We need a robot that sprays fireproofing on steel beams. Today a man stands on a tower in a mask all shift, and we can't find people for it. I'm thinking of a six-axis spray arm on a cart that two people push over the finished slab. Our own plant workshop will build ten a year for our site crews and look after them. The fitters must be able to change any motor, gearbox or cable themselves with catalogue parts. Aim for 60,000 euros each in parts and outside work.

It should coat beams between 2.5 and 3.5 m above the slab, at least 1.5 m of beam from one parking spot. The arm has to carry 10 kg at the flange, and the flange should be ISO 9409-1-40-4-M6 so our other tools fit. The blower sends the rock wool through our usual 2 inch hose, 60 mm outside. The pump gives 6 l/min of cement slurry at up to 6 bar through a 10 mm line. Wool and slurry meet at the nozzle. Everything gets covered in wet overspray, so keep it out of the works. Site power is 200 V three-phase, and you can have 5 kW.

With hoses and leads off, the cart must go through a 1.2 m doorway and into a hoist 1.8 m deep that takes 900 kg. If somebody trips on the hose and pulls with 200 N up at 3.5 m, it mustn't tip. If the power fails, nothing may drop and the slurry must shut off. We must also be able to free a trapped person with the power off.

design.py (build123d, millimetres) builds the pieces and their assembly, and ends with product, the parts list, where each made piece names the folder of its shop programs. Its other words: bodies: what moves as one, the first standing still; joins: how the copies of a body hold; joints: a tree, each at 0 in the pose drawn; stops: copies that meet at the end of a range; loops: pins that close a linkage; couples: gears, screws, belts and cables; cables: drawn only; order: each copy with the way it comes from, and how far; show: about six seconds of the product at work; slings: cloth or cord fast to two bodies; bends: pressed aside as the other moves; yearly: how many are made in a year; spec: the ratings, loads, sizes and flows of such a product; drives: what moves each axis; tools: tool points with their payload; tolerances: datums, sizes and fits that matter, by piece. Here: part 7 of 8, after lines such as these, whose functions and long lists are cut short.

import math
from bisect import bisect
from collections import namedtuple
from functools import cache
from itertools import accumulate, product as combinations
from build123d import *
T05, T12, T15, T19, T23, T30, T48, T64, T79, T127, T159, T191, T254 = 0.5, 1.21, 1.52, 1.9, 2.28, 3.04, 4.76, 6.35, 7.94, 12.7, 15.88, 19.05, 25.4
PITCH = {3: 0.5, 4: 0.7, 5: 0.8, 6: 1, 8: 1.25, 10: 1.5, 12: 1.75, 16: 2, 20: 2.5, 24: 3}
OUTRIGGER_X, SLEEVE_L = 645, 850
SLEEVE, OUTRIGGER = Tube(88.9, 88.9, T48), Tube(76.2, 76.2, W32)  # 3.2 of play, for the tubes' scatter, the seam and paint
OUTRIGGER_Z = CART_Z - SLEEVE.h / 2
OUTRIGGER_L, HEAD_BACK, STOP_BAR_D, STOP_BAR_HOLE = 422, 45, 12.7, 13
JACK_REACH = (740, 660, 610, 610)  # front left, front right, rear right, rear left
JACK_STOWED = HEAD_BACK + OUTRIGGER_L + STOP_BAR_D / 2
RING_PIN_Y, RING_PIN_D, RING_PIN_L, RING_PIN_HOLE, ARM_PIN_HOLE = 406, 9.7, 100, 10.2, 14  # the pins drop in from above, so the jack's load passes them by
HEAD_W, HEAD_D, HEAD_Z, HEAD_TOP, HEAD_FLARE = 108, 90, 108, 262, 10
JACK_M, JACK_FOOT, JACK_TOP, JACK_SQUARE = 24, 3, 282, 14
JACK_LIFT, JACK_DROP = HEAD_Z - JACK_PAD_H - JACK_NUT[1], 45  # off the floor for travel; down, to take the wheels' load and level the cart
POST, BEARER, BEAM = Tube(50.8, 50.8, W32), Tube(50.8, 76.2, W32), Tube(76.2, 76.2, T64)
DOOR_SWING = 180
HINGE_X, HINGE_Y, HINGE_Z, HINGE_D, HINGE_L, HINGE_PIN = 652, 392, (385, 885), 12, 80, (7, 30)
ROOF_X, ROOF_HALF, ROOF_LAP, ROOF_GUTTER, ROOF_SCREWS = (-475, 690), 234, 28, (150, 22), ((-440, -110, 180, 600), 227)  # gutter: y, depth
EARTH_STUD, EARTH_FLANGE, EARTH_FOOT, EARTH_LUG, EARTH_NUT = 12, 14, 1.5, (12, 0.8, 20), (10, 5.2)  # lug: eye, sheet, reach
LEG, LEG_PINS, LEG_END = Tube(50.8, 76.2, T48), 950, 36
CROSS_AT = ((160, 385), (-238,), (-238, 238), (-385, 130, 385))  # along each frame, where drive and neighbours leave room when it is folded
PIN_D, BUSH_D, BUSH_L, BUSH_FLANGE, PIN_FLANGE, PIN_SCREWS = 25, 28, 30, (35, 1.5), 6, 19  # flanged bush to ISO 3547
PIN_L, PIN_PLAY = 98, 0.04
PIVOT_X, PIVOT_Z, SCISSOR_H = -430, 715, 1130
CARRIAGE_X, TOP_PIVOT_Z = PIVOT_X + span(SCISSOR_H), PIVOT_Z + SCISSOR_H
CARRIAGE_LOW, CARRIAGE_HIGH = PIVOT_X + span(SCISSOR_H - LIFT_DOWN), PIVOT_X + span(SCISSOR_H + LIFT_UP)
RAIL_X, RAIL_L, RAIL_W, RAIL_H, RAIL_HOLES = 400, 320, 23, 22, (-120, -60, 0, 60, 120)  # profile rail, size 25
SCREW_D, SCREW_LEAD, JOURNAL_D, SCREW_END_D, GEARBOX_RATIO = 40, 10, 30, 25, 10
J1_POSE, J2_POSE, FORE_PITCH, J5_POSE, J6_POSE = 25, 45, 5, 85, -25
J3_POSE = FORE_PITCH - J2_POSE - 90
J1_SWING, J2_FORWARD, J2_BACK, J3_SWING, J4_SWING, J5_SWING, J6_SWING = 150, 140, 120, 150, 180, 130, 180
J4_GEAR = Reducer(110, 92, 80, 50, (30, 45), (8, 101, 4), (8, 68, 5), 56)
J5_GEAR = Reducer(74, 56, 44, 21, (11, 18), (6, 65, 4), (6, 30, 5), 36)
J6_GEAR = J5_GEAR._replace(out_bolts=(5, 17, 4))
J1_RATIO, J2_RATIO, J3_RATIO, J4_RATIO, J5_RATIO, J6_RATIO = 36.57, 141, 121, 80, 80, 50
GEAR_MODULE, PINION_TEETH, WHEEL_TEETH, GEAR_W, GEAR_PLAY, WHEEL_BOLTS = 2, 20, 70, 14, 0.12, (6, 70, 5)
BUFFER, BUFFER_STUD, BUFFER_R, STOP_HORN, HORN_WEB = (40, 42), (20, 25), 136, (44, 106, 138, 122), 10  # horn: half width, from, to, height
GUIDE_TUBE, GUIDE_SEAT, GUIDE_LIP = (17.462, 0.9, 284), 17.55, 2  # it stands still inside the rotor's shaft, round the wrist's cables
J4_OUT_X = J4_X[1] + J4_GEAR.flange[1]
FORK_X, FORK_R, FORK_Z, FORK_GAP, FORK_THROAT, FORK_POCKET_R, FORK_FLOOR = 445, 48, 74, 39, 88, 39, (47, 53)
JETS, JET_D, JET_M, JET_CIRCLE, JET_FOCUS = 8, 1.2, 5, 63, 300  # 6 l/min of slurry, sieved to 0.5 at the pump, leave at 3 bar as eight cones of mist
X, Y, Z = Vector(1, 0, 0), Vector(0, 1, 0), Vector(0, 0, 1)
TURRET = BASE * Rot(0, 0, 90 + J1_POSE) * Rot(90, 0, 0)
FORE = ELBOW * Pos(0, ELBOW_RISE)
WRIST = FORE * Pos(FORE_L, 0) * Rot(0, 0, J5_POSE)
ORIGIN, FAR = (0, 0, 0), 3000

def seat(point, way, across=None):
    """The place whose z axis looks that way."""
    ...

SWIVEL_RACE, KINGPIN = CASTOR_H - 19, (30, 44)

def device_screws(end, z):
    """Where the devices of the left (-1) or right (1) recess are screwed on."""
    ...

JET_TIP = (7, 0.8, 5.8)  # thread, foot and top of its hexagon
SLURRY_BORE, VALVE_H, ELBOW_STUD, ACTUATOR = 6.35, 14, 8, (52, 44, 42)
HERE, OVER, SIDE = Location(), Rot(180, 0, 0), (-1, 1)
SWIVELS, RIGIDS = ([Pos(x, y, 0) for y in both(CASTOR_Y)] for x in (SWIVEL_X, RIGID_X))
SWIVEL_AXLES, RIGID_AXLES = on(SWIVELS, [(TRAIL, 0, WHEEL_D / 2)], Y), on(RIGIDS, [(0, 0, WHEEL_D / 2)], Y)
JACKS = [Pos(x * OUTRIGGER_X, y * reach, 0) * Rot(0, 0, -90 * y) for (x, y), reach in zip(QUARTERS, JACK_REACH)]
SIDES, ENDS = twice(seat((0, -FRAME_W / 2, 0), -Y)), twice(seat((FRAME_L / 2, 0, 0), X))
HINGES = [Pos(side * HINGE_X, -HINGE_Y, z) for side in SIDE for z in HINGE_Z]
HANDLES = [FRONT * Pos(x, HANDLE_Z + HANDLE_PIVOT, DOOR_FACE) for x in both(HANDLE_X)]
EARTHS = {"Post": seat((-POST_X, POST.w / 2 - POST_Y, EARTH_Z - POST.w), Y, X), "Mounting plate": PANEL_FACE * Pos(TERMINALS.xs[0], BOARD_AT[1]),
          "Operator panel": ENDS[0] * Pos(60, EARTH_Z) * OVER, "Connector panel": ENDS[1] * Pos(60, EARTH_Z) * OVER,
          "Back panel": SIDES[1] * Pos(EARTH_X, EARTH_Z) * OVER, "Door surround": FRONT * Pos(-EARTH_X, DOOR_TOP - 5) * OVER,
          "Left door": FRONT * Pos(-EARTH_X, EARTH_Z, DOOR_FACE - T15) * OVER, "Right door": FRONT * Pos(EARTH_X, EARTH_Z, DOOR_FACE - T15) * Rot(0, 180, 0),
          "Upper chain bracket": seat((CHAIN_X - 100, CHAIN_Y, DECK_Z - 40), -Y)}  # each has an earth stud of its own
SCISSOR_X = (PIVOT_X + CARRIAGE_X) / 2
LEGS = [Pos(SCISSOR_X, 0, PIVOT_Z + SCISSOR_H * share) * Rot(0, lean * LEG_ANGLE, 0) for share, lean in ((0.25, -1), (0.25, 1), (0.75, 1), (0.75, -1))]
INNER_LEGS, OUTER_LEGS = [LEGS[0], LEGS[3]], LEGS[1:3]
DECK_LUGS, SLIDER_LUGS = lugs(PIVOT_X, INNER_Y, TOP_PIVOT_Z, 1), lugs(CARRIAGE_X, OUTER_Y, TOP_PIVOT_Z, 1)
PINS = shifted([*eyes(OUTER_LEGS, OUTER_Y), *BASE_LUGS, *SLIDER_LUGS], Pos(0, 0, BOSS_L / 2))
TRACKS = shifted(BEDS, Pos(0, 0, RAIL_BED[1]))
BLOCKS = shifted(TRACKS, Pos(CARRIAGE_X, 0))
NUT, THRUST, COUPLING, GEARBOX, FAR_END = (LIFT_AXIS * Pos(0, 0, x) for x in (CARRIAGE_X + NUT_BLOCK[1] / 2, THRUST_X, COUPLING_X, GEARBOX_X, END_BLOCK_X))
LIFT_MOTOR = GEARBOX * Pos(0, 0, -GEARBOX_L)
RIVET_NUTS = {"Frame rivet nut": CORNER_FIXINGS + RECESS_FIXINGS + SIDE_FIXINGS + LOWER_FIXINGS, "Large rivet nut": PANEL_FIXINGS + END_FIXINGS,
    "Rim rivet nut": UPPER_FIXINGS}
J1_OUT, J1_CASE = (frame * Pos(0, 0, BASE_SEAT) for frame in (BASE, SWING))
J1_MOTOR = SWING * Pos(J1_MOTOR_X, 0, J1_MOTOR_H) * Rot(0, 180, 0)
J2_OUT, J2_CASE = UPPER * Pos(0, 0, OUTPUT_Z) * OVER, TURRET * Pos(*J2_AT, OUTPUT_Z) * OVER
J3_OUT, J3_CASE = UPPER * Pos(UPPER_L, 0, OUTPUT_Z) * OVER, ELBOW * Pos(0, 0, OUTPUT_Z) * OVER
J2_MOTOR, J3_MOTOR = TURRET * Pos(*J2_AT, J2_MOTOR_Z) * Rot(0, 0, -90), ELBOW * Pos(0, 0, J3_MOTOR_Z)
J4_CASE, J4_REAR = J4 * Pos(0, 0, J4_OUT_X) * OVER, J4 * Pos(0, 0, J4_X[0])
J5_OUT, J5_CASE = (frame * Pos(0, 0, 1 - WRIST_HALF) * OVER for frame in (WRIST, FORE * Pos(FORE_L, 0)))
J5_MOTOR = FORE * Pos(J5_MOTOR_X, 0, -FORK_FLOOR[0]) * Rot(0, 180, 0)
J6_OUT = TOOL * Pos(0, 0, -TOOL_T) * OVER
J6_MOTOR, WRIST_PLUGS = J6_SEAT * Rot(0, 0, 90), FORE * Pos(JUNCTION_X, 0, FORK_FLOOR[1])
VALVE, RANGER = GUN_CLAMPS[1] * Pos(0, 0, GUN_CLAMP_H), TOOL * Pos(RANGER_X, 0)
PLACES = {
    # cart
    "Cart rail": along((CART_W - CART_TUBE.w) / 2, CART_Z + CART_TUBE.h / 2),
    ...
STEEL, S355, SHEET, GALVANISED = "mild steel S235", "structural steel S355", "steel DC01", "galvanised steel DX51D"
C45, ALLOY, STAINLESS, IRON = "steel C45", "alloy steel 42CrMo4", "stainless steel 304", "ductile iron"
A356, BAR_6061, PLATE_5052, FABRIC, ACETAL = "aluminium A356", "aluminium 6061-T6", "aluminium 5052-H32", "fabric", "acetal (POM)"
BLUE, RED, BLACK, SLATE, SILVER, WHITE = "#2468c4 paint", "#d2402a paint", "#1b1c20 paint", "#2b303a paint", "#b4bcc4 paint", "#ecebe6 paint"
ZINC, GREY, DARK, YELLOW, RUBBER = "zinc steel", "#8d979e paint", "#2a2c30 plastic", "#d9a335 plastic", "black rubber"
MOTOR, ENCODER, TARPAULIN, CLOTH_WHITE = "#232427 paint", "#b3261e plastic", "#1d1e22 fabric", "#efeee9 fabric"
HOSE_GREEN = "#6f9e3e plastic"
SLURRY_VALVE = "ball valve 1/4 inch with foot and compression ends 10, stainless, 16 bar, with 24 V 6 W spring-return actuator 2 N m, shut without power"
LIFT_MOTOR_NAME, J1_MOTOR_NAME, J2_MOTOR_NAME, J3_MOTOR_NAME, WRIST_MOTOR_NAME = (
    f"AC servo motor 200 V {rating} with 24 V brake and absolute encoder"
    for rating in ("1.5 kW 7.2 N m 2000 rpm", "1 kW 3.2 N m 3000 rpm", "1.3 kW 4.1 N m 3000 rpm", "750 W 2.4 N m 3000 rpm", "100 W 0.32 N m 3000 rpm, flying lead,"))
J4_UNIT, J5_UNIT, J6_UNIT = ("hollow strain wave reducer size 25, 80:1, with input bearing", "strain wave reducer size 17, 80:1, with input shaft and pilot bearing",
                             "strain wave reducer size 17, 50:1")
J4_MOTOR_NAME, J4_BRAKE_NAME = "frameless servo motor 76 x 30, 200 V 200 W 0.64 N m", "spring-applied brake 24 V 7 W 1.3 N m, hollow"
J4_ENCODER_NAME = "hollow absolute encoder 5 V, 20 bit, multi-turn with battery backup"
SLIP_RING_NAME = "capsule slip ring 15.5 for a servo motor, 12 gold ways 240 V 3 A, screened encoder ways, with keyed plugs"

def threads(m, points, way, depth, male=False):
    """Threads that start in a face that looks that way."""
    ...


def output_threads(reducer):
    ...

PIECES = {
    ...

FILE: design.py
    "Hose clamp screw": {"bought": "ISO4762 M5x10"},
    # J4
    "J4 stator": {"bought": J4_MOTOR_NAME, "finish": "copper", "grams": 480},
    "J4 sleeve": {"folder": "j4_sleeve", "material": BAR_6061, "finish": "aluminium"},
    "J4 sleeve screw": {"bought": "ISO4026 M5x16"},
    "J4 rotor": {"bought": J4_MOTOR_NAME, "finish": "steel", "grams": 210},
    "J4 shaft": {"folder": "j4_shaft", "material": C45, "finish": "steel"},
    "J4 seal plate": {"folder": "j4_seal_plate", "material": BAR_6061, "finish": "aluminium"},
    "J4 seal": {"bought": "shaft seal 25 x 35 x 7 NBR", "finish": RUBBER, "grams": 6, "material": "rubber NBR"},
    "J4 bearing plate": {"folder": "j4_bearing_plate", "material": BAR_6061, "finish": "aluminium"},
    "J4 bearing outer": {"bought": "BEARING 6805"},
    "J4 bearing inner": {"bought": "BEARING 6805"},
    "J4 brake": {"bought": J4_BRAKE_NAME, "finish": "blackened steel", "grams": 380},
    "J4 brake disc": {"bought": J4_BRAKE_NAME, "finish": "steel", "grams": 40},
    "J4 brake screw": {"bought": "ISO4762 M4x35"},
    "J4 encoder": {"bought": J4_ENCODER_NAME, "finish": ENCODER, "grams": 45},
    "J4 code ring": {"bought": J4_ENCODER_NAME, "finish": "steel", "grams": 25},
    "J4 encoder screw": {"bought": "ISO4762 M3x20"},
    "J4 cap": {"folder": "j4_cap", "material": BAR_6061, "finish": "aluminium"},
    "Guide tube": {"folder": "guide_tube", "material": STAINLESS, "finish": "stainless steel"},
    "Guide bush": {"folder": "guide_bush", "material": ACETAL, "finish": "#ecebe6 plastic"},
    "Lead liner": {"bought": "nylon cable bush 10 x 7", "finish": DARK, "grams": 1, "material": "PA6"},
    "J4 cap screw": {"bought": "ISO4762 M5x25"},
    "J4 circular spline": {"bought": J4_UNIT, "finish": "blackened steel", "grams": 1050},
    "J4 flexspline": {"bought": J4_UNIT, "finish": "steel", "grams": 650, "threads": output_threads(J4_GEAR)},
    "J4 wave generator": {"bought": J4_UNIT, "finish": "steel", "grams": 300},
    "J4 case screw": {"bought": "ISO4762 M4x25"},
    "J4 output screw": {"bought": "ISO4762 M5x16"},
    # forearm and J5
    "Forearm": {"folder": "forearm", "material": A356, "finish": WHITE},
    "Wrist fork": {"folder": "wrist_fork", "material": BAR_6061, "finish": "aluminium"},
    "Fork screw": {"bought": "ISO4762 M6x20"},
    "Cheek cover": {"folder": "cheek_cover", "material": PLATE_5052, "finish": WHITE},
    "Cheek screw": {"bought": "ISO10642 M3x10"},
    "Belt cover": {"folder": "belt_cover", "material": BAR_6061, "finish": "aluminium"},
    "Belt cover screw": {"bought": "ISO10642 M3x14"},
    "Cover dowel": {"bought": "ISO2338 3x12"},
    "Input bearing outer": {"bought": "BEARING 6800"},
    "Input bearing inner": {"bought": "BEARING 6800"},
    "Wrist junction": {"bought": "junction block with four keyed plugs, 12 poles 250 V 3 A", "finish": DARK, "grams": 45},
    "Junction screw": {"bought": "ISO4762 M3x8"},
    "Motor plate": {"folder": "motor_plate", "material": STEEL, "finish": ZINC},
    "Motor plate screw, thread lock": {"bought": "ISO4762 M4x12"},
    "Wrist stator": {"bought": WRIST_MOTOR_NAME, "finish": MOTOR, "grams": 330},
    "Wrist brake": {"bought": WRIST_MOTOR_NAME, "finish": MOTOR, "grams": 170},
    "Wrist encoder": {"bought": WRIST_MOTOR_NAME, "finish": ENCODER, "grams": 40},
    "Wrist rotor": {"bought": WRIST_MOTOR_NAME, "finish": "steel", "grams": 130},
    "J5 motor screw": {"bought": "ISO4762 M4x10"},
    "Motor pulley": {"bought": "toothed pulley HTD 3M 32 teeth, keyless clamp hub 8", "finish": "aluminium", "grams": 28},
    "Gear pulley": {"bought": "toothed pulley HTD 3M 40 teeth, keyless clamp hub 10", "finish": "aluminium", "grams": 42},
    "Belt": {"bought": "toothed belt HTD 387-3M-9", "finish": RUBBER, "grams": 9, "material": "rubber CR"},
    "J5 circular spline": {"bought": J5_UNIT, "finish": "blackened steel", "grams": 260},
    "J5 flexspline": {"bought": J5_UNIT, "finish": "steel", "grams": 150, "threads": output_threads(J5_GEAR)},
    "J5 wave generator": {"bought": J5_UNIT, "finish": "steel", "grams": 80},
    "J5 case screw": {"bought": "ISO4762 M4x16"},
    "J5 output screw": {"bought": "ISO4762 M5x12"},
    "J5 bearing outer": {"bought": "BEARING 6805"},
    "J5 bearing inner": {"bought": "BEARING 6805"},
    "J5 cap": {"folder": "j5_cap", "material": BAR_6061, "finish": "aluminium"},
    "J5 cap screw": {"bought": "ISO4762 M3x12"},
    "J5 seal": {"bought": "double-lip shaft seal 30 x 37 x 4 NBR", "finish": RUBBER, "grams": 3, "material": "rubber NBR"},
    "J5 V-ring": {"bought": "axial shaft seal (V-ring) 43 x 55 NBR, for a shaft of 44", "finish": RUBBER, "grams": 3, "material": "rubber NBR"},
    "Slip ring case": {"bought": SLIP_RING_NAME, "finish": DARK, "grams": 22},
    "Slip ring rotor": {"bought": SLIP_RING_NAME, "finish": DARK, "grams": 6},
    "Slip ring screw": {"bought": "ISO4762 M3x6"},
    # wrist and J6
    "Wrist body": {"folder": "wrist_body", "material": BAR_6061, "finish": "aluminium"},
    "Trunnion": {"folder": "trunnion", "material": C45, "finish": "steel"},
    "Trunnion screw, thread lock": {"bought": "ISO10642 M4x10"},
    "Tail cover": {"folder": "tail_cover", "material": PLATE_5052, "finish": WHITE},
    "Trunnion liner": {"bought": "rubber bush 17 x 6.8 x 4", "finish": RUBBER, "grams": 1, "material": "rubber NBR"},
    "Tail screw": {"bought": "ISO10642 M3x10"},
    "J6 adapter": {"folder": "j6_adapter", "material": BAR_6061, "finish": "aluminium"},
    "J6 motor screw": {"bought": "ISO4762 M4x12"},
    "J6 circular spline": {"bought": J6_UNIT, "finish": "blackened steel", "grams": 260},
    "J6 flexspline": {"bought": J6_UNIT, "finish": "steel", "grams": 150, "threads": output_threads(J6_GEAR)},
    "J6 wave generator": {"bought": J6_UNIT, "finish": "steel", "grams": 70},
    "J6 case screw": {"bought": "ISO4762 M4x30"},
    "Tool flange": {"folder": "tool_flange", "material": C45, "finish": "blackened steel"},
    "J6 output screw": {"bought": "ISO4762 M4x12"},
    # gun
    "Tool dowel": {"bought": "ISO2338 6x16"},
    "Gun rail": {"folder": "gun_rail", "material": STAINLESS, "finish": "stainless steel"},
    "Tool screw": {"bought": "ISO4762 M6x14"},
    "Tube clamp": {"bought": "tube clamp half DIN 3015, 50.8, aluminium", "finish": "aluminium", "grams": 110},
    "Clamp plate": {"bought": "cover plate DIN 3015 group 6", "finish": "stainless steel", "grams": 55},
    "Clamp screw": {"bought": "ISO4762 M6x80"},
    "Wool tube": {"folder": "wool_tube", "material": STAINLESS, "finish": "stainless steel"},
    "Spray ring": {"folder": "spray_ring", "material": STAINLESS, "finish": "stainless steel"},
    "Ring seal": {"bought": "ORING 50x2.5", "material": "rubber EPDM"},
    "Ring screw": {"bought": "ISO4026 M5x16", "finish": "stainless steel"},
    "Jet tip, thread seal": {"bought": "full-cone spray tip M5, 45 degrees, orifice 1.2, hardened stainless", "finish": "stainless steel", "grams": 3,
        "threads": threads(JET_M, [ORIGIN], Z, JET_TIP[0], True)},
    "Hose end": {"bought": "smooth cuff of the 2 inch wool hose", "finish": HOSE_GREEN, "grams": 55, "material": "TPU"},
    "Hose clip": {"bought": "worm-drive hose clip DIN 3017, 50 to 70", "finish": "stainless steel", "grams": 30},
    "Hose strap": {"bought": "hook-and-loop strap 25", "finish": TARPAULIN, "grams": 8, "material": FABRIC},
    "Line coupling": {"bought": "quick coupling for hose 10, 16 bar", "finish": "#a8322a plastic", "grams": 25},
    "Hose elbow": {"bought": "swivel compression elbow M10 for tube 10", "finish": "stainless steel", "grams": 45, "threads": threads(10, [ORIGIN], Z, ELBOW_STUD, True)},
    "Inlet washer": {"bought": "sealing washer DIN 7603 A 10 x 14 x 1, copper", "finish": "copper", "grams": 0.6},
    "Valve body": {"bought": SLURRY_VALVE, "finish": "stainless steel", "grams": 550},
    "Valve plug": {"bought": SLURRY_VALVE, "finish": "#d2402a plastic", "grams": 35},
    "Rangefinder": {"bought": "laser rangefinder 24 V 4 W, 0.05 to 3 m, IP67, with spray hood and solenoid shutter", "finish": DARK, "grams": 190},
    "Rangefinder screw": {"bought": "ISO4762 M4x30"},
    # jacket
    "Skirt front": {"folder": "skirt_front", "material": FABRIC, "finish": CLOTH_WHITE},
    "Skirt back": {"folder": "skirt_back", "material": FABRIC, "finish": CLOTH_WHITE},
    "Skirt yoke": {"folder": "skirt_yoke", "material": FABRIC, "finish": CLOTH_WHITE},
    "Skirt collar": {"folder": "skirt_collar", "material": FABRIC, "finish": CLOTH_WHITE},
    "Shoulder hood left": {"folder": "shoulder_hood_left", "material": FABRIC, "finish": CLOTH_WHITE},
    "Shoulder hood right": {"folder": "shoulder_hood_right", "material": FABRIC, "finish": CLOTH_WHITE},
    "Shoulder hood side": {"folder": "shoulder_hood_side", "material": FABRIC, "finish": CLOTH_WHITE},
    "Hood yoke": {"folder": "hood_yoke", "material": FABRIC, "finish": CLOTH_WHITE, "flexible": True},
    "Hood valance": {"folder": "hood_valance", "material": FABRIC, "finish": CLOTH_WHITE, "flexible": True},
    "Upper sleeve left": {"folder": "upper_sleeve_left", "material": FABRIC, "finish": CLOTH_WHITE},
    "Upper sleeve right": {"folder": "upper_sleeve_right", "material": FABRIC, "finish": CLOTH_WHITE},
    "Sleeve shoulder side": {"folder": "sleeve_shoulder_side", "material": FABRIC, "finish": CLOTH_WHITE},
    "Sleeve elbow side": {"folder": "sleeve_elbow_side", "material": FABRIC, "finish": CLOTH_WHITE},
    "Elbow hood left": {"folder": "elbow_hood_left", "material": FABRIC, "finish": CLOTH_WHITE},
    "Elbow hood right": {"folder": "elbow_hood_right", "material": FABRIC, "finish": CLOTH_WHITE},
    "Elbow hood side": {"folder": "elbow_hood_side", "material": FABRIC, "finish": CLOTH_WHITE},
    "Elbow cuff": {"folder": "elbow_cuff", "material": FABRIC, "finish": CLOTH_WHITE},
    "Forearm sleeve": {"folder": "forearm_sleeve", "material": FABRIC, "finish": CLOTH_WHITE},
    "Forearm cuff": {"folder": "forearm_cuff", "material": FABRIC, "finish": CLOTH_WHITE},
    "Wrist gaiter left": {"folder": "wrist_gaiter_left", "material": FABRIC, "finish": CLOTH_WHITE},
    "Wrist gaiter right": {"folder": "wrist_gaiter_right", "material": FABRIC, "finish": CLOTH_WHITE},
    "Gaiter yoke": {"folder": "gaiter_yoke", "material": FABRIC, "finish": CLOTH_WHITE, "flexible": True},
    "Wrist boot": {"folder": "wrist_boot", "material": FABRIC, "finish": CLOTH_WHITE},
    "Harness cuff": {"folder": "harness_cuff", "material": FABRIC, "finish": CLOTH_WHITE},
}


def every(*names):
    return [f"{name}-{k + 1}" for name in names for k in range(len(PLACES[name]))]


def copies(name, *numbers):
    return [f"{name}-{k}" for k in numbers] if numbers else every(name)


def share(name, parts, *which):
    """The copies in these of so many equal parts, counted from 0."""
    size = len(PLACES[name]) // parts
    return [copy for k in which for copy in every(name)[k * size:(k + 1) * size]]


def point(frame, *p):
    return list((frame * Pos(*p)).position) if p else list(frame.position)


def heading(frame, way=Z):
    return [round(v, 6) for v in (frame * Pos(way)).position - frame.position]


# ================================================================ what moves as one
LEG_BODIES = ("lower inner legs", "lower outer legs", "upper outer legs", "upper inner legs")
CORNER_NAMES, EDGES = ("front left", "front right", "rear right", "rear left"), ("front", "rear")
SERVO_CASE = ("stator", "brake", "encoder")
GAITER = ("Wrist gaiter left", "Wrist gaiter right")
TURRET_PLUGS, ELBOW_PLUGS = share("Grease plug, thread seal", 3, 0, 1), share("Grease plug, thread seal", 3, 2)


def servo_case(axis, number=1):
    return [f"{axis} {part}-{number}" for part in SERVO_CASE]


def pins(*numbers):
    return [*copies("Pivot shim", *numbers), *copies("Pivot pin", *numbers), *share("Pin screw", len(PINS), *(k - 1 for k in numbers))]


def earth(name):
    return [f"Earth {part}-{list(EARTHS).index(name) + 1}" for part in ("stud", "lug", "nut")]


def leg_frame(k):
    """The welded frame of two legs, without bushes or pins."""
    kind, boss, half = ("Inner", "Bush boss", k // 3) if LEGS[k] in INNER_LEGS else ("Outer", "Pin boss", k - 1)
    crosses = every(f"{kind} cross tube")
    return share("Scissor leg", 4, k), crosses[-len(CROSS_AT[k]):] if half else crosses[:len(CROSS_AT[k])], share(boss, 2, half)


BODIES = {
    "frame": [],
    **{f"{edge} swivel": copies("Swivel fork", k + 1) for k, edge in enumerate(EDGES)},
    **{f"{edge} {kind.lower()} wheel": [f"{kind} wheel-{k + 1}", *share(f"{kind} tyre", 2, k)] for kind in ("Swivel", "Fixed") for k, edge in enumerate(EDGES)},
    **{f"{corner} outrigger": [f"{name}-{k + 1}" for name in ("Outrigger arm", "Outrigger head", "Jack plate")] for k, corner in enumerate(CORNER_NAMES)},
    **{f"{corner} jack": [f"{name}-{k + 1}" for name in ("Jack screw", "Jack pad", "Jack lock nut")] for k, corner in enumerate(CORNER_NAMES)},
    **{f"{corner} pin": copies("Ring pin", k + 1) for k, corner in enumerate(CORNER_NAMES)},
    **{f"{side.lower()} door": [f"{side} door-1", *earth(f"{side} door"),
                                *(copy for name in ("Door kick plate", "Door seal", "Hinge socket half", "Handle plate", "Handle screw", "Door nut",
                                    "Door screw, thread lock") for copy in share(name, 2, k))]
       for k, side in enumerate(("Left", "Right"))},
    **{f"{side} latch": [f"{name}-{k + 1}" for name in ("Handle lever", "Latch cam", "Cam washer", "Cam screw, thread lock")] for k, side in enumerate(("left", "right"))},
    "carriage": [*every("Carriage plate", "Carriage lug", "Nut block", "Carriage screw", "Ball nut", "Ball nut screw"), *copies("Rail block", 1, 2), *copies("Bush", 13, 14)],
    "lift screw": every("Ball screw", "Thrust rings", "End bearing inner", "Coupling", "Coupling screw", "Shaft key", "Gearbox output"),
    "lift rotor": every("Lift rotor", "Gearbox input"),
    LEG_BODIES[0]: [*sum(leg_frame(0), []), *copies("Bush", *range(1, 7))],
    LEG_BODIES[1]: [*sum(leg_frame(1), []), *pins(*range(1, 7))],
    LEG_BODIES[2]: [*sum(leg_frame(2), []), *pins(*range(7, 13))],
    LEG_BODIES[3]: [*sum(leg_frame(3), []), *copies("Bush", *range(7, 13))],
    **{f"{edge} slider": [f"Slider lug-{k + 1}", f"Rail block-{k + 3}", *share("Slider screw", 2, k), *pins(15 + k)] for k, edge in enumerate(EDGES)},
    "platform": [*every("Rim rail", "Rim end rail", "Front deck beam", "Rear deck beam", "Deck lug", "Deck", "Riser", "Riser end", "Arm plate", "Harness guard",
        "Riser screw, thread lock", "Upper strip screw",
                        "Masking film", "Arm base", "Foot bolt", "Harness socket", "Encoder socket", "Battery case", "Base screw", "Cable tube", "J1 carrier", "J1 O-ring", "J1 output screw",
                        "Skirt front", "Skirt back", "Skirt yoke", "Skirt collar", "Harness cuff", "Rim rivet nut", "Deck gland", "Harness gland",
                        "Gun cable gland", "Prop funnel", "Foot dowel"), *earth("Upper chain bracket"),
                 *(copy for name in ("Rail bed", "Profile rail", "Rail screw", "Side strip", "End strip", "Chain end", "Chain screw")
                   for copy in share(name, 2, 1)), *copies("Bush", 15, 16), "Upper chain bracket-1", "Output dowel-1", "Hose strap-4"],
    "turret": [*every("Turret", "Tube seal", "J1 buffer", "J1 case", "J1 case screw", "J1 motor screw", "J2 case", "J2 case screw", "J2 motor screw", "Shoulder hood left",
        "Shoulder hood right", "Shoulder hood side", "Hood yoke", "Hood valance"),
               *servo_case("J1"), *servo_case("J2"), *TURRET_PLUGS],
    "J1 input": every("J1 sun sleeve", "Centre gear", "Centre gear screw"),
    "J1 rotor": every("J1 rotor", "Pinion", "Pinion screw"),
    "J2 rotor": every("J2 rotor", "J2 input gear"),
    "upper arm": copies("Output dowel", 2, 3) + every("Upper arm", "J2 carrier", "J2 O-ring", "J2 output screw", "J3 carrier", "J3 O-ring", "J3 output screw", "Shoulder cover", "Elbow cover",
        "Hub cover screw",
                       "Port liner", "Upper sleeve left", "Upper sleeve right", "Sleeve shoulder side", "Sleeve elbow side"),
    "elbow": [*every("Elbow housing", "J3 case", "J3 case screw", "J3 motor screw", "Hose saddle", "Saddle screw, thread lock", "Hose clamp", "Hose clamp screw",
        "J4 sleeve", "J4 sleeve screw", "J4 bearing plate", "J4 bearing outer", "J4 seal plate", "J4 seal", "Forearm cuff",
                     "J4 brake screw", "J4 encoder screw", "J4 cap", "J4 cap screw", "Guide tube", "Lead liner", "J4 circular spline", "J4 case screw", "Elbow hood left",
                     "Elbow hood right", "Elbow hood side", "Elbow cuff"),
              *servo_case("J3"), *servo_case("J4"), *ELBOW_PLUGS, *copies("Hose strap", 2, 3), "Line coupling-1"],
    "J3 rotor": every("J3 rotor", "J3 input gear"),
    "J4 rotor": every("J4 rotor", "J4 shaft", "J4 bearing inner", "J4 brake disc", "J4 code ring", "J4 wave generator"),
    "forearm": [*every("Forearm", "J4 flexspline", "J4 output screw", "Wrist fork", "Fork screw", "Cheek cover", "Cheek screw", "Motor plate", "Guide bush",
        "Belt cover", "Belt cover screw", "Cover dowel", "Input bearing outer", "Wrist junction", "Junction screw",
        "Motor plate screw, thread lock", "J5 motor screw", "Belt",
                       "J5 circular spline", "J5 case screw", "J5 bearing outer", "J5 cap", "J5 cap screw", "J5 seal", "Slip ring case", "Slip ring screw",
                       "Forearm sleeve", *GAITER), *servo_case("Wrist", 1), "Hose strap-1"],
    "J5 rotor": ["Wrist rotor-1", "Motor pulley-1"],
    "J5 input": every("J5 wave generator", "Gear pulley", "Input bearing inner"),
    "wrist": [*every("Wrist body", "Trunnion", "Trunnion screw, thread lock", "Trunnion liner", "Slip ring rotor", "J5 V-ring",
        "Tail cover", "Tail screw", "J5 flexspline", "J5 output screw", "J5 bearing inner", "J6 adapter",
        "J6 motor screw", "J6 circular spline", "J6 case screw", "Wrist boot", "Gaiter yoke"),
              *servo_case("Wrist", 2)],

    "J6 rotor": ["Wrist rotor-2", "J6 wave generator-1"],
    "gun": every("Tool flange", "J6 flexspline", "J6 output screw", "Tool dowel", "Gun rail", "Tool screw", "Tube clamp", "Clamp screw", "Wool tube", "Spray ring",
        "Hose elbow", "Valve body",
                 "Clamp plate", "Hose end", "Hose clip", "Rangefinder", "Rangefinder screw", "Ring seal", "Ring screw", "Jet tip, thread seal", "Inlet washer"),
    "valve": every("Valve plug"),
}


def join(kind, name, other, *numbers):
    """Each copy of the first piece to the copy of the other that the numbers name, in equal shares if there are none."""
    first, second = every(name), every(other)
    partners = copies(other, *numbers) if numbers else [second[k * len(second) // len(first)] for k in range(len(first))]
    return [[a, b, kind] for a, b in zip(first * len(partners), partners)]


def leg_welds(k):
    legs, crosses, eye_bosses = leg_frame(k)
    return [*([cross, leg, "weld"] for cross in crosses for leg in legs), *([boss, legs[n % 2], "weld"] for n, boss in enumerate(eye_bosses))]


OPERATOR_SCREWS = len(device_screws(1, 0))
DEVICE_SCREWS = (range(1, OPERATOR_SCREWS + 1), range(OPERATOR_SCREWS + 1, len(PLACES["Device screw"]) + 1))
SEAMS = {"Skirt yoke": ("Skirt front", "Skirt back", "Skirt collar"), "Hood yoke": ("Shoulder hood left", "Shoulder hood right", "Hood valance"),
         "Shoulder hood side": ("Shoulder hood right",), "Upper sleeve left": ("Sleeve shoulder side", "Sleeve elbow side"),
         "Elbow hood side": ("Elbow hood right", "Elbow cuff"), "Wrist gaiter left": ("Wrist gaiter right", "Gaiter yoke"), "Wrist gaiter right": ("Gaiter yoke",),
         "Gaiter yoke": ("Wrist boot",)}
JOINS = [
    # cart and load frame
    *join("weld", "Cart end rail", "Cart rail", 1, 1, 2, 2), *join("weld", "Cross rail", "Cart rail", 1, 1, 2, 2),
    *join("weld", "Castor pad", "Cross rail"), *join("weld", "Castor pad", "Cart rail", 1, 2, 1, 2),
    *join("weld", "Floor sheet", "Cart rail", 1, 2), *join("weld", "Outrigger sleeve", "Cart rail", 1, 1, 2, 2), *join("weld", "Stop bar", "Outrigger sleeve"),
    *join("weld", "Sleeve cap", "Outrigger sleeve", 1, 2, 2, 1), *join("weld", "Sleeve cap", "Cart rail"), *join("weld", "Floor sheet", "End sill", 1, 2),
    *join("weld", "Outrigger head", "Outrigger arm"), *join("weld", "Jack plate", "Outrigger head"),
    *join("weld", "Post", "Cart rail"), *join("weld", "Post", "Top rail"), *join("weld", "Top end rail", "Top rail", 1, 1, 2, 2),
    *join("weld", "Sill", "Post", 1, 3, 2, 4), *join("weld", "Sill", "Cart rail"), *join("weld", "End sill", "Post", 2, 1, 3, 4), *join("weld", "Bearer", "Post", 2, 1, 3, 4),
    *join("weld", "Lift beam", "Bearer", 1, 1, 2, 2),
    *([copy, fixing.tube, "crimp"] for name, row in RIVET_NUTS.items() for copy, fixing in zip(every(name), row)),
    # cabinet
    *join("weld", "Corner skin", "End top"), *([skin, panel, "weld"] for k,
        panel in enumerate(every("Operator panel", "Connector panel")) for skin in share("Corner skin", 2, k)),
    *join("weld", "Corner skin", "Push bar"), *join("press", "End nut", "Corner skin"),
    *join("weld", "Door jamb", "Post", 1, 2), *join("weld", "Hinge pin half", "Post", 1, 1, 2, 2), *join("weld", "Hinge pin half", "Door jamb"),
    *([copy, door, kind] for k, door in enumerate(every("Left door", "Right door")) for name,
        kind in (("Hinge socket half", "weld"), ("Door nut", "press"), ("Door seal", "glue")) for copy in share(name, 2, k)),
    *join("weld", "Door post", "Door surround"), *join("press", "Breather nut", "Back panel"),
    *join("press", "Standoff", "Mounting plate"), *join("press", "Plate nut", "Mounting plate"),
    *([copy, panel, "press"] for numbers, panel in zip(DEVICE_SCREWS, every("Operator panel", "Connector panel")) for copy in copies("Device nut", *numbers)),
    *([earth(name)[0], f"{name}-1", "weld"] for name in EARTHS),
    *([unit, "DIN rail-1", "snap"] for unit in every("Breaker", "Control breaker", "Contactor", "Safety relay", "Supply", "Terminals")),
    # lifter and platform
    *join("weld", "Base lug", "Lift beam"), *join("weld", "Stop block", "Top rail"), *join("weld", "Drive beam", "Lift beam", 1, 1, 2, 2),
    *join("weld", "Drive plate", "Drive beam", 1, 2), *join("press", "Drive dowel", "Drive plate"),
    *([bed, beam, "glue"] for bed, beam in zip(every("Rail bed"), every("Lift beam", "Front deck beam", "Rear deck beam"))),
    ["Prop socket-1", "Lift beam-1", "weld"], ["Prop funnel-1", "Front deck beam-1", "weld"], *join("snap", "Service prop", "Prop clip", 1, 2),
    ["Lower chain bracket-1", "Top end rail-2", "weld"], ["Upper chain bracket-1", "Rim end rail-2", "weld"],
    *(weld for name in ("Thrust upright", "Gearbox upright") for weld in (*join("weld", name, "Drive foot"), *join("weld", "Gusset", name))),
    *join("weld", "Gusset", "Drive foot"),
    *join("weld", "Carriage lug", "Carriage plate"), *join("weld", "Nut block", "Carriage plate"), *join("weld", "Carriage lug", "Nut block"),
    ["Shaft key-1", "Ball screw-1", "press"], ["Shaft key-2", "Gearbox output-1", "press"],
    *join("clamp", "Coupling", "Ball screw"), *join("clamp", "Coupling", "Gearbox output"), *join("press", "End bearing inner", "Ball screw"),
    *join("press", "Thrust rings", "Ball screw"),  # the unit's lock nut, on a thread of the screw's end, draws them to the shoulder and carries the pull
    *join("press", "Gearbox input", "Lift rotor"),  # a keyed clamp hub inside the gearbox
    *(weld for k in range(4) for weld in leg_welds(k)), *([a, b, "press"] for a, b in zip(every("Bush"), every("Bush boss", "Carriage lug", "Deck lug"))),
    *join("weld", "Rim end rail", "Rim rail", 1, 1, 2, 2), *join("weld", "Rim end rail", "Front deck beam"), *join("weld", "Rim end rail", "Rear deck beam"),
    ["Deck lug-1", "Front deck beam-1", "weld"], ["Deck lug-2", "Rear deck beam-1", "weld"],
    *join("weld", "Riser end", "Riser"), *join("weld", "Arm plate", "Riser"), *join("weld", "Harness guard", "Riser"), *join("press", "Foot dowel", "Arm plate"),
    *([gland, sheet, "press"] for gland, sheet in zip(every("Deck gland", "Harness gland", "Gun cable gland"), ("Deck-1", "Riser-1", "Riser-1"))),  # small barbs snap behind the sheet
    # arm and gun; the flanges of reducers and motors are set on liquid gasket
    *([dowel, carrier, "press"] for dowel, carrier in zip(every("Output dowel"), every("J1 carrier", "J2 carrier", "J3 carrier"))),
    *join("press", "Cable tube", "Arm base"), *join("press", "Tube seal", "Turret"), *join("press", "Port liner", "Upper arm"),
    *join("press", "J2 input gear", "J2 rotor"), *join("press", "J3 input gear", "J3 rotor"),  # keyed, and drawn on by the reducer's centre screw
    *join("press", "J6 wave generator", "Wrist rotor", 2),  # two set screws in its hub
    ["Lead liner-1", "Elbow housing-1", "press"], ["Lead liner-2", "J4 cap-1", "press"], *join("glue", "Guide tube", "J4 cap"),
    *join("glue", "J4 stator", "J4 sleeve"), *(join("glue", name, "J4 shaft")[0] for name in ("J4 rotor", "J4 code ring")),
    *join("press", "J4 seal plate", "Elbow housing"), *join("press", "J4 seal", "J4 seal plate"), *join("press", "Guide bush", "J4 flexspline"),
    *join("press", "J4 bearing inner", "J4 shaft"), *join("press", "J4 bearing outer", "J4 bearing plate"),
    *join("press", "Cover dowel", "Wrist fork"), *join("press", "Input bearing outer", "Belt cover"), *join("press", "Input bearing inner", "J5 wave generator"),
    *join("clamp", "Motor pulley", "Wrist rotor", 1), *join("clamp", "Gear pulley", "J5 wave generator"),
    *join("press", "Trunnion liner", "Trunnion"), *join("press", "Slip ring rotor", "Trunnion liner"), *join("press", "J5 V-ring", "J5 flexspline"),
    *join("press", "J5 bearing outer", "J5 cap"), *join("press", "J5 seal", "J5 cap"),
    *join("press", "Tool dowel", "Tool flange"), *join("clamp", "Hose clip", "Hose end"),
    *join("press", "Hose end", "Wool tube"),  # pushed on, and squeezed by its clip
    # covers: "glue" is self-adhesive hook-and-loop tape, and one seam of each pair of panels is a zip, so that the jacket comes off
    ["Recess curtain-1", "Corner skin-3", "glue"],
    *join("rests", "Masking film", "Riser"),  # a flat sheet, draped and taped down at its edge
    *join("sew", "Bellows end", "Bellows side", 1, 1, 2, 2), *join("glue", "Harness cuff", "Riser"),
    *join("sew", "Skirt front", "Skirt back"), *join("glue", "Skirt back", "Arm plate"),
    *(join("sew", f"{name} left", f"{name} right")[0] for name in ("Shoulder hood", "Upper sleeve", "Elbow hood")),
    *join("glue", "Shoulder hood left", "J2 encoder"), *join("glue", "Upper sleeve right", "Shoulder cover"), *join("glue", "Upper sleeve right", "Elbow cover"),
    *join("glue", "Elbow hood left", "J3 encoder"), ["Forearm sleeve-1", "Forearm sleeve-2", "sew"],
    ["Forearm sleeve-1", "Belt cover-1", "glue"], ["Wrist gaiter left-1", "Forearm sleeve-1", "sew"], ["Wrist gaiter right-1", "Forearm sleeve-2", "sew"],
    *([f"{piece}-1", f"{other}-1", "sew"] for piece, others in SEAMS.items() for other in others),
    *join("sew", "Forearm cuff", "Elbow hood left"), *join("sew", "Forearm cuff", "Elbow hood right"), *join("glue", "Wrist boot", "J6 adapter"),
]


# ================================================================ joints and drives
def hinge(name, carrier, moves, frame, **more):
    return {"name": name, "type": "hinge", "on": carrier, "moves": moves, "at": point(frame), "axis": heading(frame), **more}


def slide(name, carrier, moves, frame, way, **more):
    return {"name": name, "type": "slide", "on": carrier, "moves": moves, "at": point(frame), "axis": heading(frame, way), **more}


def pivot(x, share_of_height):
    return seat((x, 0, PIVOT_Z + SCISSOR_H * share_of_height), Y)


def loop(first, second, frame):
    return {"between": [first, second], "at": point(frame), "axis": heading(frame)}


LIFT_RANGE, JACK_TURNS, PIN_PULL = [CARRIAGE_X - CARRIAGE_LOW, CARRIAGE_X - CARRIAGE_HIGH], 360 * JACK_LIFT / PITCH[JACK_M], SLEEVE.w + 20
PIN_LIFT = RING_PIN_L - T48 - SLEEVE.wall - 0.5  # it frees the arm, and still stands in cap and sleeve
JOINTS = [
    *(hinge(f"{edge} swivel", "frame", f"{edge} swivel", frame * Pos(0, 0, SWIVEL_RACE)) for edge, frame in zip(EDGES, SWIVELS)),
    *(hinge(f"{edge} swivel wheel", f"{edge} swivel", f"{edge} swivel wheel", frame) for edge, frame in zip(EDGES, SWIVEL_AXLES)),
    *(hinge(f"{edge} fixed wheel", "frame", f"{edge} fixed wheel", frame) for edge, frame in zip(EDGES, RIGID_AXLES)),
    *(slide(f"{corner} pin", "frame", f"{corner} pin", frame, Z, range=[0, PIN_LIFT], comes_out=True) for corner, frame in zip(CORNER_NAMES, PLACES["Ring pin"])),
    *(slide(f"{corner} outrigger", "frame", f"{corner} outrigger", frame * Pos(reach - RING_PIN_Y, 0, OUTRIGGER_Z), -X,
        range=[JACK_STOWED - reach, SLEEVE_L / 2 + HEAD_BACK + OUTRIGGER_L - reach],
            comes_out=True, after={f"{corner} jack": JACK_TURNS, f"{corner} pin": PIN_LIFT})
      for corner, frame, reach in zip(CORNER_NAMES, JACKS, JACK_REACH)),
    *({**hinge(f"{corner} jack", f"{corner} outrigger", f"{corner} jack", frame * Pos(0, 0, HEAD_Z), range=[-JACK_TURNS * JACK_DROP / JACK_LIFT, JACK_TURNS]), "type": "screw",
        "pitch": PITCH[JACK_M]} for corner, frame in zip(CORNER_NAMES, JACKS)),
    *(hinge(f"{side.lower()} door", "frame", f"{side.lower()} door", frame, range=[0, DOOR_SWING], holds_by=[f"Latch cam-{k + 1}", "Door post-1"],
        after={f"{side.lower()} latch": 90}, lifts_off=True)
      for k, (side, frame) in enumerate(zip(("Left", "Right"), (HINGES[0] * OVER, HINGES[2])))),
    *(hinge(f"{side} latch", f"{side} door", f"{side} latch", frame, range=[0, 90], holds_by=[f"Handle lever-{k + 1}", f"Handle plate-{k + 1}"])
      for k, (side, frame) in enumerate(zip(("left", "right"), (HANDLES[0] * OVER, HANDLES[1])))),
    slide("lift", "frame", "carriage", BLOCKS[0] * Pos(0, 0, RAIL_H / 2), -X, range=LIFT_RANGE),
    hinge("lift screw", "frame", "lift screw", THRUST), hinge("lift rotor", "frame", "lift rotor", LIFT_MOTOR),
    hinge("foot pivot", "frame", LEG_BODIES[0], pivot(PIVOT_X, 0)), hinge("lower cross", *LEG_BODIES[:2], pivot(SCISSOR_X, 0.25)),
    hinge("right knee", LEG_BODIES[0], LEG_BODIES[2], pivot(CARRIAGE_X, 0.5)), hinge("left knee", LEG_BODIES[1], LEG_BODIES[3], pivot(PIVOT_X, 0.5)),
    hinge("deck pivot", LEG_BODIES[2], "platform", pivot(PIVOT_X, 1)),
    *(slide(f"{edge} slider", "platform", f"{edge} slider", frame * Pos(0, 0, RAIL_H / 2), X) for edge, frame in zip(EDGES, BLOCKS[2:])),
    hinge("J1", "platform", "turret", J1_OUT, range=[-J1_SWING - J1_POSE, J1_SWING - J1_POSE]),
    hinge("J1 input", "turret", "J1 input", J1_OUT), hinge("J1 rotor", "turret", "J1 rotor", J1_MOTOR * OVER),
    hinge("J2", "turret", "upper arm", J2_OUT * OVER, range=[-J2_FORWARD - J2_POSE, J2_BACK - J2_POSE]), hinge("J2 rotor", "turret", "J2 rotor", J2_MOTOR),
    hinge("J3", "upper arm", "elbow", J3_OUT * OVER, range=[-J3_SWING - J3_POSE, J3_SWING - J3_POSE]), hinge("J3 rotor", "elbow", "J3 rotor", J3_MOTOR),
    hinge("J4", "elbow", "forearm", J4_CASE * OVER, range=[-J4_SWING, J4_SWING]), hinge("J4 rotor", "elbow", "J4 rotor", J4_REAR),
    hinge("J5", "forearm", "wrist", WRIST, range=[-J5_SWING - J5_POSE, J5_SWING - J5_POSE]),
    hinge("J5 input", "forearm", "J5 input", J5_CASE * OVER), hinge("J5 rotor", "forearm", "J5 rotor", J5_MOTOR * OVER),
    hinge("J6", "wrist", "gun", J6_OUT * OVER, range=[-J6_SWING - J6_POSE, J6_SWING - J6_POSE]), hinge("J6 rotor", "wrist", "J6 rotor", J6_MOTOR),
    hinge("valve", "gun", "valve", VALVE * Pos(0, 0, VALVE_H), range=[0, 90]),
]
LOOPS = [loop("carriage", LEG_BODIES[1], pivot(CARRIAGE_X, 0)), loop(*LEG_BODIES[2:], pivot(SCISSOR_X, 0.75)),
         *(loop(f"{edge} slider", LEG_BODIES[3], lug) for edge, lug in zip(EDGES, SLIDER_LUGS))]


def geared(follows, drive, ratio, *between):
    return {"follows": follows, "drive": drive, "ratio": ratio, "between": every(*between), "unit": True}


COUPLES = [
    geared("lift screw", "lift", 360 / SCREW_LEAD, "Ball screw", "Ball nut"), geared("lift rotor", "lift screw", GEARBOX_RATIO, "Gearbox input", "Gearbox output"),
    geared("J1 input", "J1", -J1_RATIO, "J1 sun sleeve", "J1 carrier"),
    {"follows": "J1 rotor", "drive": "J1 input", "ratio": -WHEEL_TEETH / PINION_TEETH, "between": every("Pinion", "Centre gear")},
    geared("J2 rotor", "J2", J2_RATIO, "J2 input gear", "J2 carrier"), geared("J3 rotor", "J3", -J3_RATIO, "J3 input gear", "J3 carrier"),
    geared("J4 rotor", "J4", -J4_RATIO, "J4 wave generator", "J4 flexspline"), geared("J5 input", "J5", -J5_RATIO, "J5 wave generator", "J5 flexspline"),
    {"follows": "J5 rotor", "drive": "J5 input", "between": every("Motor pulley", "Gear pulley"), "belt": "Belt-1"},
    geared("J6 rotor", "J6", -J6_RATIO, "J6 wave generator", "J6 flexspline"),
]
# Rated is the motor's rated torque through its gearing, or the reducer's rating where that is less; speeds are at the motor's rated speed.
# The lift's figures hold at the screw, where its drive's safe limit is 7 mm/s; that keeps the platform to 80 mm/s.
DRIVES = [{"joint": joint, "by": [f"{motor} stator-{number}", f"{motor} rotor-{number}"], "rated": rated, "peak": peak, "speed": speed, "brake": True}
          for joint, motor, number, rated, peak, speed in (
              ("lift", "Lift", 1, 38000, 52000, 7), ("J1", "J1", 1, 265, 600, 140), ("J2", "J2", 1, 412, 800, 125), ("J3", "J3", 1, 230, 400, 145),
              ("J4", "J4", 1, 38, 74, 225), ("J5", "Wrist", 1, 22, 43, 180), ("J6", "Wrist", 2, 11, 30, 360))]
DRIVES.append({"joint": "valve", "by": ["Valve body-1", "Valve plug-1"], "rated": 2, "peak": 2, "speed": 45, "brake": False})


# ================================================================ order of assembly
# Weldments are reamed and painted before anything else goes on them. Every screw of the cart, the lifter, the arm and the gun is set with medium thread locker.
def put(what, way, travel=80):
    return {"put": every(what) if isinstance(what, str) and what in PLACES else [what] if isinstance(what, str) else what, "from": list(way), "travel": travel}


def fit(*names, way=Z, travel=None):
    """Each of these pieces or copies along an axis of its own, one step for each direction; screws by their length."""
    steps = []
    for name in names:
        by_way = {}
        for copy in every(name) if isinstance(name, str) else name:
            piece, number = copy.rsplit("-", 1)
            by_way.setdefault(tuple(heading(PLACES[piece][int(number) - 1], way)), []).append(copy)
        steps += [put(group, to, travel or reach_of(piece)) for to, group in by_way.items()]
    return steps


def reach_of(piece):
    length = PIECES[piece].get("bought", "").rpartition("x")[2]
    return int(length) + 2 if length.isdigit() else 60


def tucked(name, onward):
    """Screws that are brought to their holes from the side: back by their length, then onward."""
    return [{"put": [copy], "path": [list(Vector(heading(place)) * reach_of(name)), *(list(move) for move in onward(k, place.position))]}
            for k, (copy, place) in enumerate(zip(every(name), PLACES[name]))]


def first(*what):
    return {"put": [copy for name in what for copy in (every(name) if name in PLACES else [name])]}


def aside(name, steps, way=None, travel=80, path=None):
    """Built on the bench, then brought to its place."""
    return [{"group": name, "steps": steps}, {"put": [f"@{name}"], "path": path} if path else put(f"@{name}", way, travel)]


def servo(axis, number=1):
    return [*servo_case(axis, number), f"{axis} rotor-{number}"]


def ring_steps(rail, end_rail, *between):
    return [first(f"{rail}-1"), *(put(name, Y) for name in (end_rail, *between)), put(f"{rail}-2", Y)]


def outrigger_steps(k):
    one = lambda name: [f"{name}-{k + 1}"]
    return aside(f"outrigger {k + 1}", [first(*one("Outrigger arm")), *fit(one("Outrigger head"), way=-X), put(one("Jack plate"), -Z), put(one("Jack screw"), Z, 140),
                                        put(one("Jack lock nut"), -Z), put(one("Jack pad"), -Z)], heading(JACKS[k], -X), OUTRIGGER_L)


def leg_steps(k):
    (near, far), cross, eye_bosses = leg_frame(k)
    bushes = fit(copies("Bush", *range(2 * k + 1, 2 * k + 7)), travel=BUSH_L + 2) if LEGS[k] in INNER_LEGS else []
    return [first(near), put(cross, Y), put(far, Y), *fit(eye_bosses), *bushes]


def guide_steps(k):
    """A rail goes in with its block on it; the block is pushed along to reach the screws under it."""
    block_copy, screws = f"Rail block-{k + 1}", share("Rail screw", len(TRACKS), k)
    return [put(f"Rail bed-{k + 1}", Z), *aside(f"guide {k + 1}", [first(f"Profile rail-{k + 1}"), put(block_copy, -X, 160)], Z), *fit(screws[2:]),
        {**fit(screws[:2])[0], "aside": {block_copy: [120, 0, 0]}}]


def pin_steps(*numbers, shims=Z):
    return [put(copies("Pivot shim", *numbers), shims, 70), *fit(copies("Pivot pin", *numbers), travel=PIN_L + 2), *fit(pins(*numbers)[2 * len(numbers):])]


def earth_steps(name):
    return fit(*([copy] for copy in earth(name)), travel=EARTH_STUD + 2)


def end_steps(k, panel, devices):
    return aside(f"end shell {k + 1}", [first(panel), *fit(copies("Device nut", *DEVICE_SCREWS[k]), travel=5), *fit(share("Corner skin", 2, k), way=X),
                                        *fit(share("End nut", 2, k), travel=5),
        put(f"Push bar-{k + 1}", Z, 200),
                                        put(f"End top-{k + 1}", Z), *earth_steps(panel), *devices,
                                        *fit(copies("Stop button", 2 - k), copies("Button nut", 2 - k)), *fit(copies("Device screw", *DEVICE_SCREWS[k]))], heading(ENDS[k]),
                                            150)


def door_steps(k, door):
    mine = lambda name: share(name, 2, k)
    return aside(door, [first(door), *fit(mine("Door nut"), travel=5), *earth_steps(door), put(mine("Hinge socket half"), X * (2 * k - 1)),
                        *fit(mine("Door kick plate"), mine("Door screw, thread lock")), put([*mine("Handle plate"), *mine("Handle lever")], -Y), *fit(mine("Handle screw")),
                        put(mine("Door seal"), Y, 30)], path=[[0, 0, HINGE_PIN[1] + 1], [0, -80, 0]])


SIDEWAYS, FORWARD = Vector(heading(TURRET)), Vector(heading(FORE, X))

FRAME_STEPS = [
    *ring_steps("Cart rail", "Cart end rail", "Cross rail"), put("Castor pad", -Z), put("Outrigger sleeve", -Z), *fit("Stop bar", travel=100), *fit("Sleeve cap", "Pointer", "Pointer screw"),
    *(put(name, Z) for name in ("Floor sheet", "Post")), *fit("Sill", "End sill", "Bearer", way=-Y, travel=120),
    *(put(name, Z, 130) for name in ("Lift beam", "Drive beam", "Top rail", "Top end rail", "Base lug", "Stop block", "Drive plate", "Prop socket")),
    put("Lower chain bracket", X), put("Door jamb", -Y), put("Hinge pin half", -Y),
    *earth_steps("Post"), *fit("Frame rivet nut", copies("Large rivet nut", 5, 6), travel=16),
    {"put": copies("Large rivet nut", 1, 2, 3, 4), "path": [[0, 0, 120], [0, -600, 0]]},
    *(put([f"Swivel plate-{k + 1}", *BODIES[f"{edge} swivel"], *BODIES[f"{edge} swivel wheel"]], -Z) for k, edge in enumerate(EDGES)),
    *(put([f"Fixed fork-{k + 1}", *BODIES[f"{edge} fixed wheel"]], -Z) for k, edge in enumerate(EDGES)),
    *tucked("Castor bolt", lambda k, at: [Y * 100 * SIDE[k % 2]]), *(step for k in range(4) for step in outrigger_steps(k)), *fit("Guide nut", "Guide bolt"),
    *aside("switchboard", [first("Mounting plate"), put("Standoff", Y, 15), put("Plate nut", Y, 5), *earth_steps("Mounting plate"),
                           *fit("Mains filter", "Power module", "Arm drive", "Lift drive", "Controller", "Harness block", "Module screw", "DIN rail", "DIN rail screw",
                                "Breaker", "Control breaker", "Contactor", "Safety relay", "Supply", "Terminals", "Brake board", "Board screw")],
                                    path=[[0, 0, POST.h - 1], [0, 600, 0]]),
    *fit("Mounting screw, thread lock"),
]
LIFTER_STEPS = [
    put("Switchboard roof", X, ROOF_X[1] - ROOF_X[0] + 60), *fit("Roof screw"), put("Drive shim", Z),
    *aside("drive bracket", [first("Drive foot"), *(put(name, Z, 130) for name in ("Thrust upright", "Gearbox upright", "Gusset"))], Z, 200), *fit("Drive washer", "Drive bolt"),
    *(step for k in range(2) for step in guide_steps(k)), put("Limit switch", -Y, 30), *fit("Switch screw", "Prop clip"), *fit("Prop clip screw", travel=60),
    {"put": every("Service prop"), "path": [[0, 0, -45], [0, -300, 0]]}, *fit(copies("Chain end", 1), share("Chain screw", 2, 0)),
    *aside("carriage", [first("Carriage plate"), put("Carriage lug", Z), put("Nut block", Z), *fit(copies("Bush", 13, 14), travel=BUSH_L + 2)], Z, 200),
        *fit("Carriage screw"),
    {"put": every("Thrust housing", "Thrust rings"), "path": [[-45, 0, 0], [0, 0, 160]]}, *tucked("Thrust screw", lambda k, at: [X * -30, Z * 250]),
        put(every("Ball screw", "Ball nut"), X, 640), *fit("Ball nut screw"),
    put("End shim", X), *aside("end block", [first("End block"), put(every("End bearing outer", "End bearing inner"), -X, 20)], X),
    put("End block washer", Z, 20), *fit("End block screw", "Drive dowel"),
    put("Shaft key-1", Z, 20), put("Coupling", -X, 130),
    *aside("gearbox", [first("Gearbox case", "Gearbox output", "Gearbox input"), put("Shaft key-2", Z, 20)], -X),
        *tucked("Gearbox screw", lambda k, at: [Y * math.copysign(20, at.Y), Z * 250]),
    *fit("Coupling screw"), put(servo("Lift"), -X), *fit("Lift motor screw"),
    *aside("scissor", [*leg_steps(0), *aside(LEG_BODIES[1], leg_steps(1), Z, 620), *pin_steps(3, 4),
                       *aside(LEG_BODIES[2], leg_steps(2), Z, 300), *pin_steps(11, 12),
                       *aside(LEG_BODIES[3], leg_steps(3), heading(LEGS[3], X), LEG_PINS), *pin_steps(1, 2, 9, 10)], Z, 500), *pin_steps(5, 6, 13, 14),
    *aside("platform", [first("Rim end rail-1"), put("Front deck beam", -X), put("Rear deck beam", -X), put("Rim end rail-2", -X), *fit("Rim rail", way=-Y),
        put("Deck lug", -Z), put("Prop funnel", -Z), put("Upper chain bracket", X),
                        *earth_steps("Upper chain bracket"), *fit("Rim rivet nut", travel=16), *fit(copies("Chain end", 2), share("Chain screw", 2, 1)),
                        *fit(copies("Bush", 15, 16), travel=BUSH_L + 2), *fit(copies("Rail bed", 3, 4), copies("Profile rail", 3, 4), share("Rail screw", 2, 1)),
                            put(copies("Rail block", 3, 4), -X, 160),
                        put("Slider lug", -Z), *fit("Slider screw")], Z, 200), *pin_steps(7, 8, shims=-X), *pin_steps(15, 16, shims=X),
    put("Deck", Z), *fit("Deck gland", travel=30),
    *aside("riser", [first("Riser"), *fit("Riser end", "Arm plate"), put("Harness guard", -Y), *fit("Foot dowel", "Harness gland", "Gun cable gland", travel=30)], Z),
        *fit("Riser screw, thread lock"),
]
COVER_STEPS = [
    *end_steps(0, "Operator panel", fit("Filter fan", "Touch panel")), *end_steps(1, "Connector panel", fit("Mains inlet", "Isolator", "Signal socket")),
    *fit("Corner kick plate", way=X, travel=150), *fit("Recess kick plate", "Recess header", "Corner screw", "Recess screw", "End screw"),
    *aside("front", [first("Door surround"), put("Door post", Y), *earth_steps("Door surround")], -Y),
    *door_steps(0, "Left door"), *door_steps(1, "Right door"),
    *({"put": every(name), "path": [[0, 50, 0], [0, 0, 500], [0, -200, 0]]} for name in ("Latch cam", "Cam washer", "Cam screw, thread lock")),
    *aside("back", [first("Back panel"), *fit("Breather nut", travel=5), *earth_steps("Back panel"), *fit("Breather", "Breather screw")], Y), *fit("Back kick plate"),
    *fit("Front kick plate", "Side screw"), *fit("Ring pin", travel=PIN_PULL),
    *aside("bellows", [first("Bellows side-1"), *fit("Bellows end", way=-Y), put("Bellows side-2", Y)], Z, 1200),
    *fit("Side strip", "End strip", way=-Y, travel=100), *fit("Lower strip screw", "Upper strip screw"), put("Masking film", Z, 900), put("Recess curtain", -X),
]
TURRET_STEPS = [
    first("Turret"), put("Tube seal", -Z), put("J1 buffer", -Z, BUFFER_STUD[1]),
    *aside("J1 reducer", [first("J1 carrier", "J1 case", "J1 sun sleeve"), put("Centre gear", Z), *fit("Centre gear screw"), put("J1 O-ring", -Z),
                          put("Output dowel-1", -Z, 15)], -Z), *fit("J1 case screw"),
    *aside("J1 motor", [first(*servo("J1")), *fit("Pinion", "Pinion screw")], Z), *fit("J1 motor screw"),
    put(every("J2 carrier", "J2 case"), SIDEWAYS), *fit("J2 case screw"), put("J2 O-ring", SIDEWAYS), put("Output dowel-2", SIDEWAYS, 15),
    *aside("J2 motor", [first(*servo("J2")), put("J2 input gear", SIDEWAYS)], -SIDEWAYS, 100), *fit("J2 motor screw", TURRET_PLUGS),
]
ELBOW_STEPS = [
    first("Elbow housing"), put(every("J3 carrier", "J3 case"), SIDEWAYS), *fit("J3 case screw"), put("J3 O-ring", SIDEWAYS), put("Output dowel-3", SIDEWAYS, 15),
    *aside("J3 motor", [first(*servo("J3")), put("J3 input gear", SIDEWAYS)], -SIDEWAYS, 100), *fit("J3 motor screw", ELBOW_PLUGS),     *aside("J4 sleeve", [first("J4 sleeve"), put("J4 stator", FORWARD)], FORWARD), *fit("J4 sleeve screw"),
    *fit("J4 seal plate", "J4 seal"),
    *aside("J4 rotor", [first("J4 bearing plate"), put(every("J4 bearing outer", "J4 bearing inner"), -FORWARD), put(every("J4 brake", "J4 brake disc"), FORWARD),
        *fit("J4 brake screw"),
                        put("J4 shaft", FORWARD), put("J4 rotor", FORWARD, 100), put(every("J4 encoder", "J4 code ring"), -FORWARD), *fit("J4 encoder screw")], -FORWARD, 230),
    *aside("J4 guide", [first("J4 cap"), put("Guide tube", FORWARD, 20)], -FORWARD, GUIDE_TUBE[2] + 4), *fit("J4 cap screw"),
    put(every("J4 circular spline", "J4 flexspline", "J4 wave generator"), FORWARD), *fit("J4 case screw"),
    *fit("Guide bush"), *fit("Lead liner", way=-Z, travel=15), put("Forearm", FORWARD), *fit("J4 output screw", travel=FORK_X - J4_OUT_X + 20),
]
WRIST_STEPS = [
    first("Wrist fork"), put(every("J5 circular spline", "J5 flexspline", "J5 wave generator"), -SIDEWAYS), *fit("J5 case screw"), put("J5 V-ring", SIDEWAYS, 100),
    {"put": every("Wrist body"), "path": [list(SIDEWAYS * 1.5), list(FORWARD * 120)]}, *fit("J5 output screw", travel=100), put("Trunnion", SIDEWAYS),
    *fit("Trunnion screw, thread lock"), put("Trunnion liner", SIDEWAYS),
    *aside("J5 cap", [first("J5 cap"), put(every("J5 bearing outer", "J5 bearing inner"), -SIDEWAYS, 15), put("J5 seal", -SIDEWAYS, 10)], SIDEWAYS), *fit("J5 cap screw"),
    put(every("Slip ring case", "Slip ring rotor"), SIDEWAYS), *fit("Slip ring screw"),
    *aside("J6 motor", [first("J6 adapter"), put(servo("Wrist", 2), heading(J6_MOTOR, -Z)), *fit("J6 motor screw")], heading(J6_MOTOR), 130),
    put(every("J6 circular spline", "J6 flexspline", "J6 wave generator"), heading(J6_MOTOR)),
        *fit("J6 case screw", "Tool flange", "J6 output screw", "Tool dowel", "Tail cover", "Tail screw"),
    *aside("J5 motor", [first("Motor plate"), put(servo("Wrist", 1), SIDEWAYS), *fit("J5 motor screw")], -SIDEWAYS, 150), *fit("Motor plate screw, thread lock"),
    put(every("Motor pulley", "Gear pulley"), -SIDEWAYS),
    {"put": every("Belt"), "in_place": "wound"},  # endless: it slips over the pulleys with the motor slid in
    *fit("Cover dowel"), *aside("belt cover", [first("Belt cover"), put(every("Input bearing outer", "Input bearing inner"), SIDEWAYS, 10)], -SIDEWAYS, 20),
    *fit("Belt cover screw", "Wrist junction", "Junction screw", "Cheek cover", "Cheek screw"),
]
